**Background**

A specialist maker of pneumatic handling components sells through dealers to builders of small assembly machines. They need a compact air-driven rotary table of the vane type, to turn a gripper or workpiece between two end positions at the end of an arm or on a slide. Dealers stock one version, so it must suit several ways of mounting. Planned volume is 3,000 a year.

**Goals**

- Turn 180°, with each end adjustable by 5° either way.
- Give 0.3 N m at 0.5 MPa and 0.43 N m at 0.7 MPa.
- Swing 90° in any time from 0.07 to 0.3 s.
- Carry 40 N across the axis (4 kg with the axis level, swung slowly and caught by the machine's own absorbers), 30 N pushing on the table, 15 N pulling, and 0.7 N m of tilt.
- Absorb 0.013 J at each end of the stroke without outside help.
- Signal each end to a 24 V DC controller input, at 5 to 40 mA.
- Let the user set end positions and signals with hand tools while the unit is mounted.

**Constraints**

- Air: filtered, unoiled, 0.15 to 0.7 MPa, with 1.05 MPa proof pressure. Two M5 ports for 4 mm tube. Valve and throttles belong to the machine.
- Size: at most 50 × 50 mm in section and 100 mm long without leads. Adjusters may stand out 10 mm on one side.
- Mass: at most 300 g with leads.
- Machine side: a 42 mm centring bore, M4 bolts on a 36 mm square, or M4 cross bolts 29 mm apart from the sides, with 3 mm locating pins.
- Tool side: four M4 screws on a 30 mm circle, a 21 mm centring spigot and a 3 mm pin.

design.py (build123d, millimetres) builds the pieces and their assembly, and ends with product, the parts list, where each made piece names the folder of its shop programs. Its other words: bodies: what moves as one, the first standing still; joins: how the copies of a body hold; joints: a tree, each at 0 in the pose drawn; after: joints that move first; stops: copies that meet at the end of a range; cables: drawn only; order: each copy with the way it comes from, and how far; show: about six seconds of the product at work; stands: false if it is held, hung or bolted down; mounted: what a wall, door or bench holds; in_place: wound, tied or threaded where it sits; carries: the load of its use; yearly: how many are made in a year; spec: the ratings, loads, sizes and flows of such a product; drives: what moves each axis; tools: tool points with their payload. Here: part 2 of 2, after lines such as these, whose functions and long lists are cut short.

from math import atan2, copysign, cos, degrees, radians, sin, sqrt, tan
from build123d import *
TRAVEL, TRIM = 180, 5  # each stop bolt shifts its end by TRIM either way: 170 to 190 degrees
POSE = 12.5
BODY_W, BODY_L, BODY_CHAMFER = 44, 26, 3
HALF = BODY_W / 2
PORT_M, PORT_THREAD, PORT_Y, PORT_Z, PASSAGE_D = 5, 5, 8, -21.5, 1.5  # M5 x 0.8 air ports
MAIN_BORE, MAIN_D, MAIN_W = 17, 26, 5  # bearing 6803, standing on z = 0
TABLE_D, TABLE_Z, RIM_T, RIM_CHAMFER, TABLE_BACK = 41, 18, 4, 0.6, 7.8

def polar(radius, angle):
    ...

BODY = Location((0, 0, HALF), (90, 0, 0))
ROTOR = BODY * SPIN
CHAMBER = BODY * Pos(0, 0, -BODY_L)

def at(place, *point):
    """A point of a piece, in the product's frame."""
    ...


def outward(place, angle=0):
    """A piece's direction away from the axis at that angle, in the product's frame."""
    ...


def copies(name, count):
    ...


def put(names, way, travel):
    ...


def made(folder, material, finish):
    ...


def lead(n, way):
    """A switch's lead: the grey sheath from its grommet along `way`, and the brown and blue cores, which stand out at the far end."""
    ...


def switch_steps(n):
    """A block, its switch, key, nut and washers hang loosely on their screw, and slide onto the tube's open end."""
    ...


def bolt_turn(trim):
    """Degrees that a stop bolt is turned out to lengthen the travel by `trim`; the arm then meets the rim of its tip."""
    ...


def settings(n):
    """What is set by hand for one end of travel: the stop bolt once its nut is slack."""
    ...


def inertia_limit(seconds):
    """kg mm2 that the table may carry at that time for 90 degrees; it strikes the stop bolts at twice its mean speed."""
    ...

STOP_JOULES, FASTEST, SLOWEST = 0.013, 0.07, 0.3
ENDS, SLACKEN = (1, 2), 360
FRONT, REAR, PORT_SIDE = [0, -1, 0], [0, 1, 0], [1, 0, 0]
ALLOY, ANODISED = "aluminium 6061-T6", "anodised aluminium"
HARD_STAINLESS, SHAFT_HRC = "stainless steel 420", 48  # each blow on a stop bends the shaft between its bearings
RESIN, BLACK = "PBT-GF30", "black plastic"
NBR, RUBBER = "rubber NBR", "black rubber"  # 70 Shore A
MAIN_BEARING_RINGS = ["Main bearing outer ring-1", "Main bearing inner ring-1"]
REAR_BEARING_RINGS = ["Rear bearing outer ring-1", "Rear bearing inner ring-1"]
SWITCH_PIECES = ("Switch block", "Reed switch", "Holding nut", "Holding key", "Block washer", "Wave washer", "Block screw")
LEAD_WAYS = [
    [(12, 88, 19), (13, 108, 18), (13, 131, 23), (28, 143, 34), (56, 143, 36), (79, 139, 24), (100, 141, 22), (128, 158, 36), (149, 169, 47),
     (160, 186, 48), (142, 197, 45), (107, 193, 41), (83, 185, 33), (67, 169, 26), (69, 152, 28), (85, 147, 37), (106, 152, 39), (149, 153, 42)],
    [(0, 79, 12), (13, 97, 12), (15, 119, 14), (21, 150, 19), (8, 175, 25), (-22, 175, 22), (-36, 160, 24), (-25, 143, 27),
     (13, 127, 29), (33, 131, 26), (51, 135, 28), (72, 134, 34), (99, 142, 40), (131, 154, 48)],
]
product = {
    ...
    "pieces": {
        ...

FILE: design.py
        "Vane shaft": made("vane_shaft", HARD_STAINLESS, "stainless steel"),
        "Vane": made("vane", HARD_STAINLESS, "stainless steel"),
        "Vane seal": made("vane_seal", NBR, RUBBER),
        "Stopper": made("stopper", "acetal (POM)", "white plastic"),
        "Stopper seal": made("stopper_seal", NBR, RUBBER),
        "Stop lever": made("stop_lever", "steel C45", "nickel"),
        "Lever retainer": made("lever_retainer", "steel C45", "zinc steel"),
        "Ring collar": made("ring_collar", "steel C45", "zinc steel"),
        "Back-up ring": made("backup_ring", "stainless steel 303", "stainless steel"),
        "Scraper": made("scraper", NBR, RUBBER),
        "Rubber cap": made("rubber_cap", NBR, RUBBER),
        "Switch housing": made("switch_housing", RESIN, BLACK),
        "End cap": made("end_cap", RESIN, BLACK),
        "Magnet lever": made("magnet_lever", RESIN, BLACK),
        "Switch block": made("switch_block", RESIN, BLACK),
        "Holding nut": made("holding_nut", ALLOY, "aluminium"),
        "Holding key": made("holding_key", ALLOY, "aluminium"),
        "Main bearing outer ring": {"bought": "BEARING 6803"},
        "Main bearing inner ring": {"bought": "BEARING 6803"},
        "Rear bearing outer ring": {"bought": "BEARING 695"},
        "Rear bearing inner ring": {"bought": "BEARING 695"},
        "Body O-ring": {"bought": "ORING 26.5x1", "material": NBR},
        "Shaft O-ring": {"bought": "ORING 5x1", "material": NBR},
        "Dowel": {"bought": "hardened dowel pin ISO 8734 2 m6 x 18", "finish": "steel", "material": "bearing steel 100Cr6"},
        # Torques in N m: body 0.6, retainer and collar 0.35, table 2.5, set screw 0.08, housing 0.15, end cap 0.3, blocks 0.4
        "Body screw": {"bought": "ISO4762 M3x8", "finish": "stainless steel"},
        "Retainer screw": {"bought": "ISO4762 M2.5x8", "finish": "stainless steel"},
        "Table screw": {"bought": "ISO4762 M4x8", "finish": "stainless steel"},
        "Collar screw": {"bought": "ISO7380 M2.5x5"},
        "Stop bolt": {"bought": "ISO4026 M4x25", "finish": "blackened steel"},
        "Lock nut": {"bought": "ISO4032 M4"},
        "Set screw": {"bought": "ISO4026 M2x5", "finish": "stainless steel"},
        "Threaded insert": {"bought": "INSERT M2x4"},
        "Housing screw": {"bought": "ISO7045 M2.5x8", "finish": "stainless steel"},
        "Block screw": {"bought": "ISO4017 M3x10", "finish": "stainless steel"},
        "Block washer": {"bought": "ISO7089 M3", "finish": "stainless steel"},
        "Wave washer": {"bought": "DIN137 M3"},
        "End cap screw": {"bought": "TAPPING 2.9x9.5", "finish": "stainless steel"},
        "Magnet": {"bought": "MAGNET 4x4"},
        "Reed switch": {"bought": "reed auto switch 24 V DC 5-40 mA, potted, with two-core grommet lead",
                        "finish": BLACK, "material": "PBT-GF30", "grams": 0.8},  # the case alone; with its lead it weighs 5 g
    },
    "bodies": {
        "housing": ["Front body-1"],
        # The back-up ring floats between its O-ring and the inner ring, and may stand or turn
        "table": ["Table-1", *copies("Table screw", 4), "Stop lever-1", "Lever retainer-1", *copies("Retainer screw", 2),
                  "Vane shaft-1", "Vane-1", "Vane seal-1", "Main bearing inner ring-1", "Rear bearing inner ring-1",
                  "Back-up ring-1", "Magnet lever-1", "Magnet-1", "Threaded insert-1", "Set screw-1"],
        **{f"stop bolt {n}": [f"Stop bolt-{n}"] for n in ENDS},
        **{f"lock nut {n}": [f"Lock nut-{n}"] for n in ENDS},
        **{f"switch {n}": [f"{name}-{n}" for name in SWITCH_PIECES] for n in ENDS},
    },
    "joins": [
        ["Vane-1", "Vane shaft-1", "braze"],
        ["Vane seal-1", "Vane-1", "overmould"],
        ["Vane seal-1", "Vane shaft-1", "overmould"],
        ["Stop lever-1", "Vane shaft-1", "clamp"],
        ["Main bearing inner ring-1", "Stop lever-1", "press"],
        ["Rear bearing outer ring-1", "Rear body-1", "press"],
        ["Scraper-1", "Front body-1", "press"],
        ["Rubber cap-1", "Front body-1", "press"],
        ["Threaded insert-1", "Magnet lever-1", "press"],  # pressed in hot, so that the resin flows into its knurl
        ["Magnet-1", "Magnet lever-1", "glue"],
    ],
    # The swing is drawn set to 180 degrees, and has 190 with both bolts backed out.
    # The ranges of bolts and nuts are those of the permitted setting; nothing keeps them from being turned further
    "joints": [{"name": "swing", "type": "hinge", "on": "housing", "moves": "table", "at": at(BODY, 0, 0, MAIN_W / 2),
                "axis": FRONT, "range": [-POSE - TRIM, TRAVEL - POSE + TRIM], "after": {f"stop {n}": bolt_turn(TRIM) for n in ENDS}},
               *settings(1), *settings(2)],
    "stops": [{"joint": "swing", "at": -POSE - TRIM, "between": ["Stop lever-1", "Stop bolt-1"]},
              {"joint": "swing", "at": TRAVEL - POSE + TRIM, "between": ["Stop lever-1", "Stop bolt-2"]}],
    # Rated at 0.5 MPa and peak at 0.7 MPa; the speed is the mean of 90 degrees in 0.07 s.
    # The greased seals take about 0.09 N m running and 0.11 N m from rest, so that the table starts by 0.15 MPa.
    # The motor's fixed part is both bodies with the stopper
    "drives": [{"joint": "swing", "by": ["Rear body-1", "Vane-1"], "rated": 0.3, "peak": 0.43, "speed": 1290, "brake": False}],
    "tools": [{"on": "Table-1", "at": at(BODY, 0, 0, TABLE_Z), "payload_kg": 4, "stop_joules": STOP_JOULES,
               "inertia_kg_mm2": {"slowest": inertia_limit(SLOWEST), "fastest": inertia_limit(FASTEST)}}],
    # Air: 0.15 to 0.7 MPa, filtered and unoiled, from the host's five-port valve; its two exhaust throttles set the speed.
    # Port A, the lower, turns the table clockwise; port B turns it back.
    # Rail: 24 V DC from the host's controller, 40 mA at most for each switch. There is no electric motor, brake, encoder or board.
    # Reed switch-1 (clockwise end) and Reed switch-2 (other end) each reach one input by their own two-core lead.
    # Stop: the host's dump valve vents both ports.
    "cables": [cable for n, way in zip(ENDS, LEAD_WAYS) for cable in lead(n, way)],
    "order": [
        # Both halves of the chamber, hub, journals and all seals are coated with lithium-soap pneumatic grease, NLGI 2
        {"put": ["Front body-1"]},
        put("Scraper-1", FRONT, 30),
        put(["Shaft O-ring-1", *copies("Dowel", 2)], REAR, 20),
        # The closed seal is stretched over the stopper
        {"group": "stopper", "steps": [{"put": ["Stopper-1"]}, {"put": ["Stopper seal-1"], "in_place": "opened"}]},
        # Shaft and vane are brazed, hardened and ground before the seal is pressed and cured on them in a mould
        {"group": "vane shaft", "steps": [{"put": ["Vane shaft-1"]}, put("Vane-1", outward(ROTOR), 10),
                                          {"put": ["Vane seal-1"], "in_place": "poured"},
                                          # The stopper is laid against the hub from the side, and they enter the bore together
                                          put("@stopper", PORT_SIDE, 15)]},
        put("@vane shaft", REAR, 45),
        {"group": "rear body", "steps": [{"put": ["Rear body-1"]}, put(REAR_BEARING_RINGS, REAR, 10),
                                         put("Back-up ring-1", FRONT, 15), put(["Shaft O-ring-2", "Body O-ring-1"], FRONT, 15)]},
        put("@rear body", REAR, 35),
        # The three screws are drawn up in turn, so that the spigot seats all round
        put(copies("Body screw", 3), REAR, 25),
        # The retainer's screws stay slack until the table is on, and are tightened through the window at mid travel
        {"group": "lever", "steps": [{"put": ["Stop lever-1"]}, put(MAIN_BEARING_RINGS, FRONT, 12),
                                     put("Lever retainer-1", outward(ROTOR, 180), 15),
                                     put(copies("Retainer screw", 2), outward(ROTOR, 180), 20)]},
        put("@lever", FRONT, 25),
        put("Ring collar-1", FRONT, 10),
        put(copies("Collar screw", 4), FRONT, 12),
        put("Table-1", FRONT, 10),
        put(["Table screw-1", "Table screw-3"], FRONT, 20),
        put(["Table screw-2", "Table screw-4"], FRONT, 20),
        put("Rubber cap-1", PORT_SIDE, 12),
        put(copies("Stop bolt", 2), PORT_SIDE, 25),
        put(copies("Lock nut", 2), PORT_SIDE, 12),
        {"group": "magnet lever", "steps": [{"put": ["Magnet lever-1"]}, put("Threaded insert-1", outward(ROTOR, 180), 8),
                                            put("Magnet-1", REAR, 8)]},
        put("@magnet lever", REAR, 20),
        put("Set screw-1", outward(ROTOR, 180), 25),
        put("Switch housing-1", REAR, 20),
        put(copies("Housing screw", 3), REAR, 35),
        # The block screws are tightened last, once the end cap is on and the switches are set
        *switch_steps(1),
        *switch_steps(2),
        put("End cap-1", REAR, 12),
        put("End cap screw-1", REAR, 12),
    ],
    "show": [{"move": {"swing": angle - POSE}, "seconds": seconds} for angle, seconds in (
        (0, 0.4), (TRAVEL, 0.6), (TRAVEL, 0.8), (0, 0.6), (0, 0.8), (TRAVEL, 0.6), (TRAVEL, 0.8), (0, 0.6), (0, 0.8))],
    "carries": [{"on": ["Table-1"], "newtons": 40}],
    "stands": False,
    "mounted": ["Front body-1"],
    "spec": {
        "size": [None, None, BODY_W],
        "grams": 255,
        "volts": 24,
        "mates": [["Table-1", "PCD 30"], ["Front body-1", "M5"], ["Front body-1", "holes 36"]],
        "loads": [{"on": "Table-1", "newtons": 30, "way": REAR, "at": at(BODY, 0, 0, TABLE_Z)},
                  {"on": "Table-1", "newtons": 15, "way": FRONT, "at": at(BODY, 0, 0, TABLE_Z)},
                  # The air's torque at 0.7 MPa; a rated blow of 0.013 J also puts about 490 N on lever and bolt
                  {"joint": "swing", "newton_metres": 0.57},
                  {"in": "Rear body-1", "bar": 10.5}, {"in": "Front body-1", "bar": 10.5}],
        # Each port fills and vents one side of the vane, and no air passes to the other: "out" is that side
        "flows": [{"of": "air", "bar": 7, "in": at(BODY, HALF - 1, way * PORT_Y, PORT_Z),
                   "out": at(CHAMBER, *polar(8, way * 60), 0), "bore": PASSAGE_D} for way in (-1, 1)],
    },
}
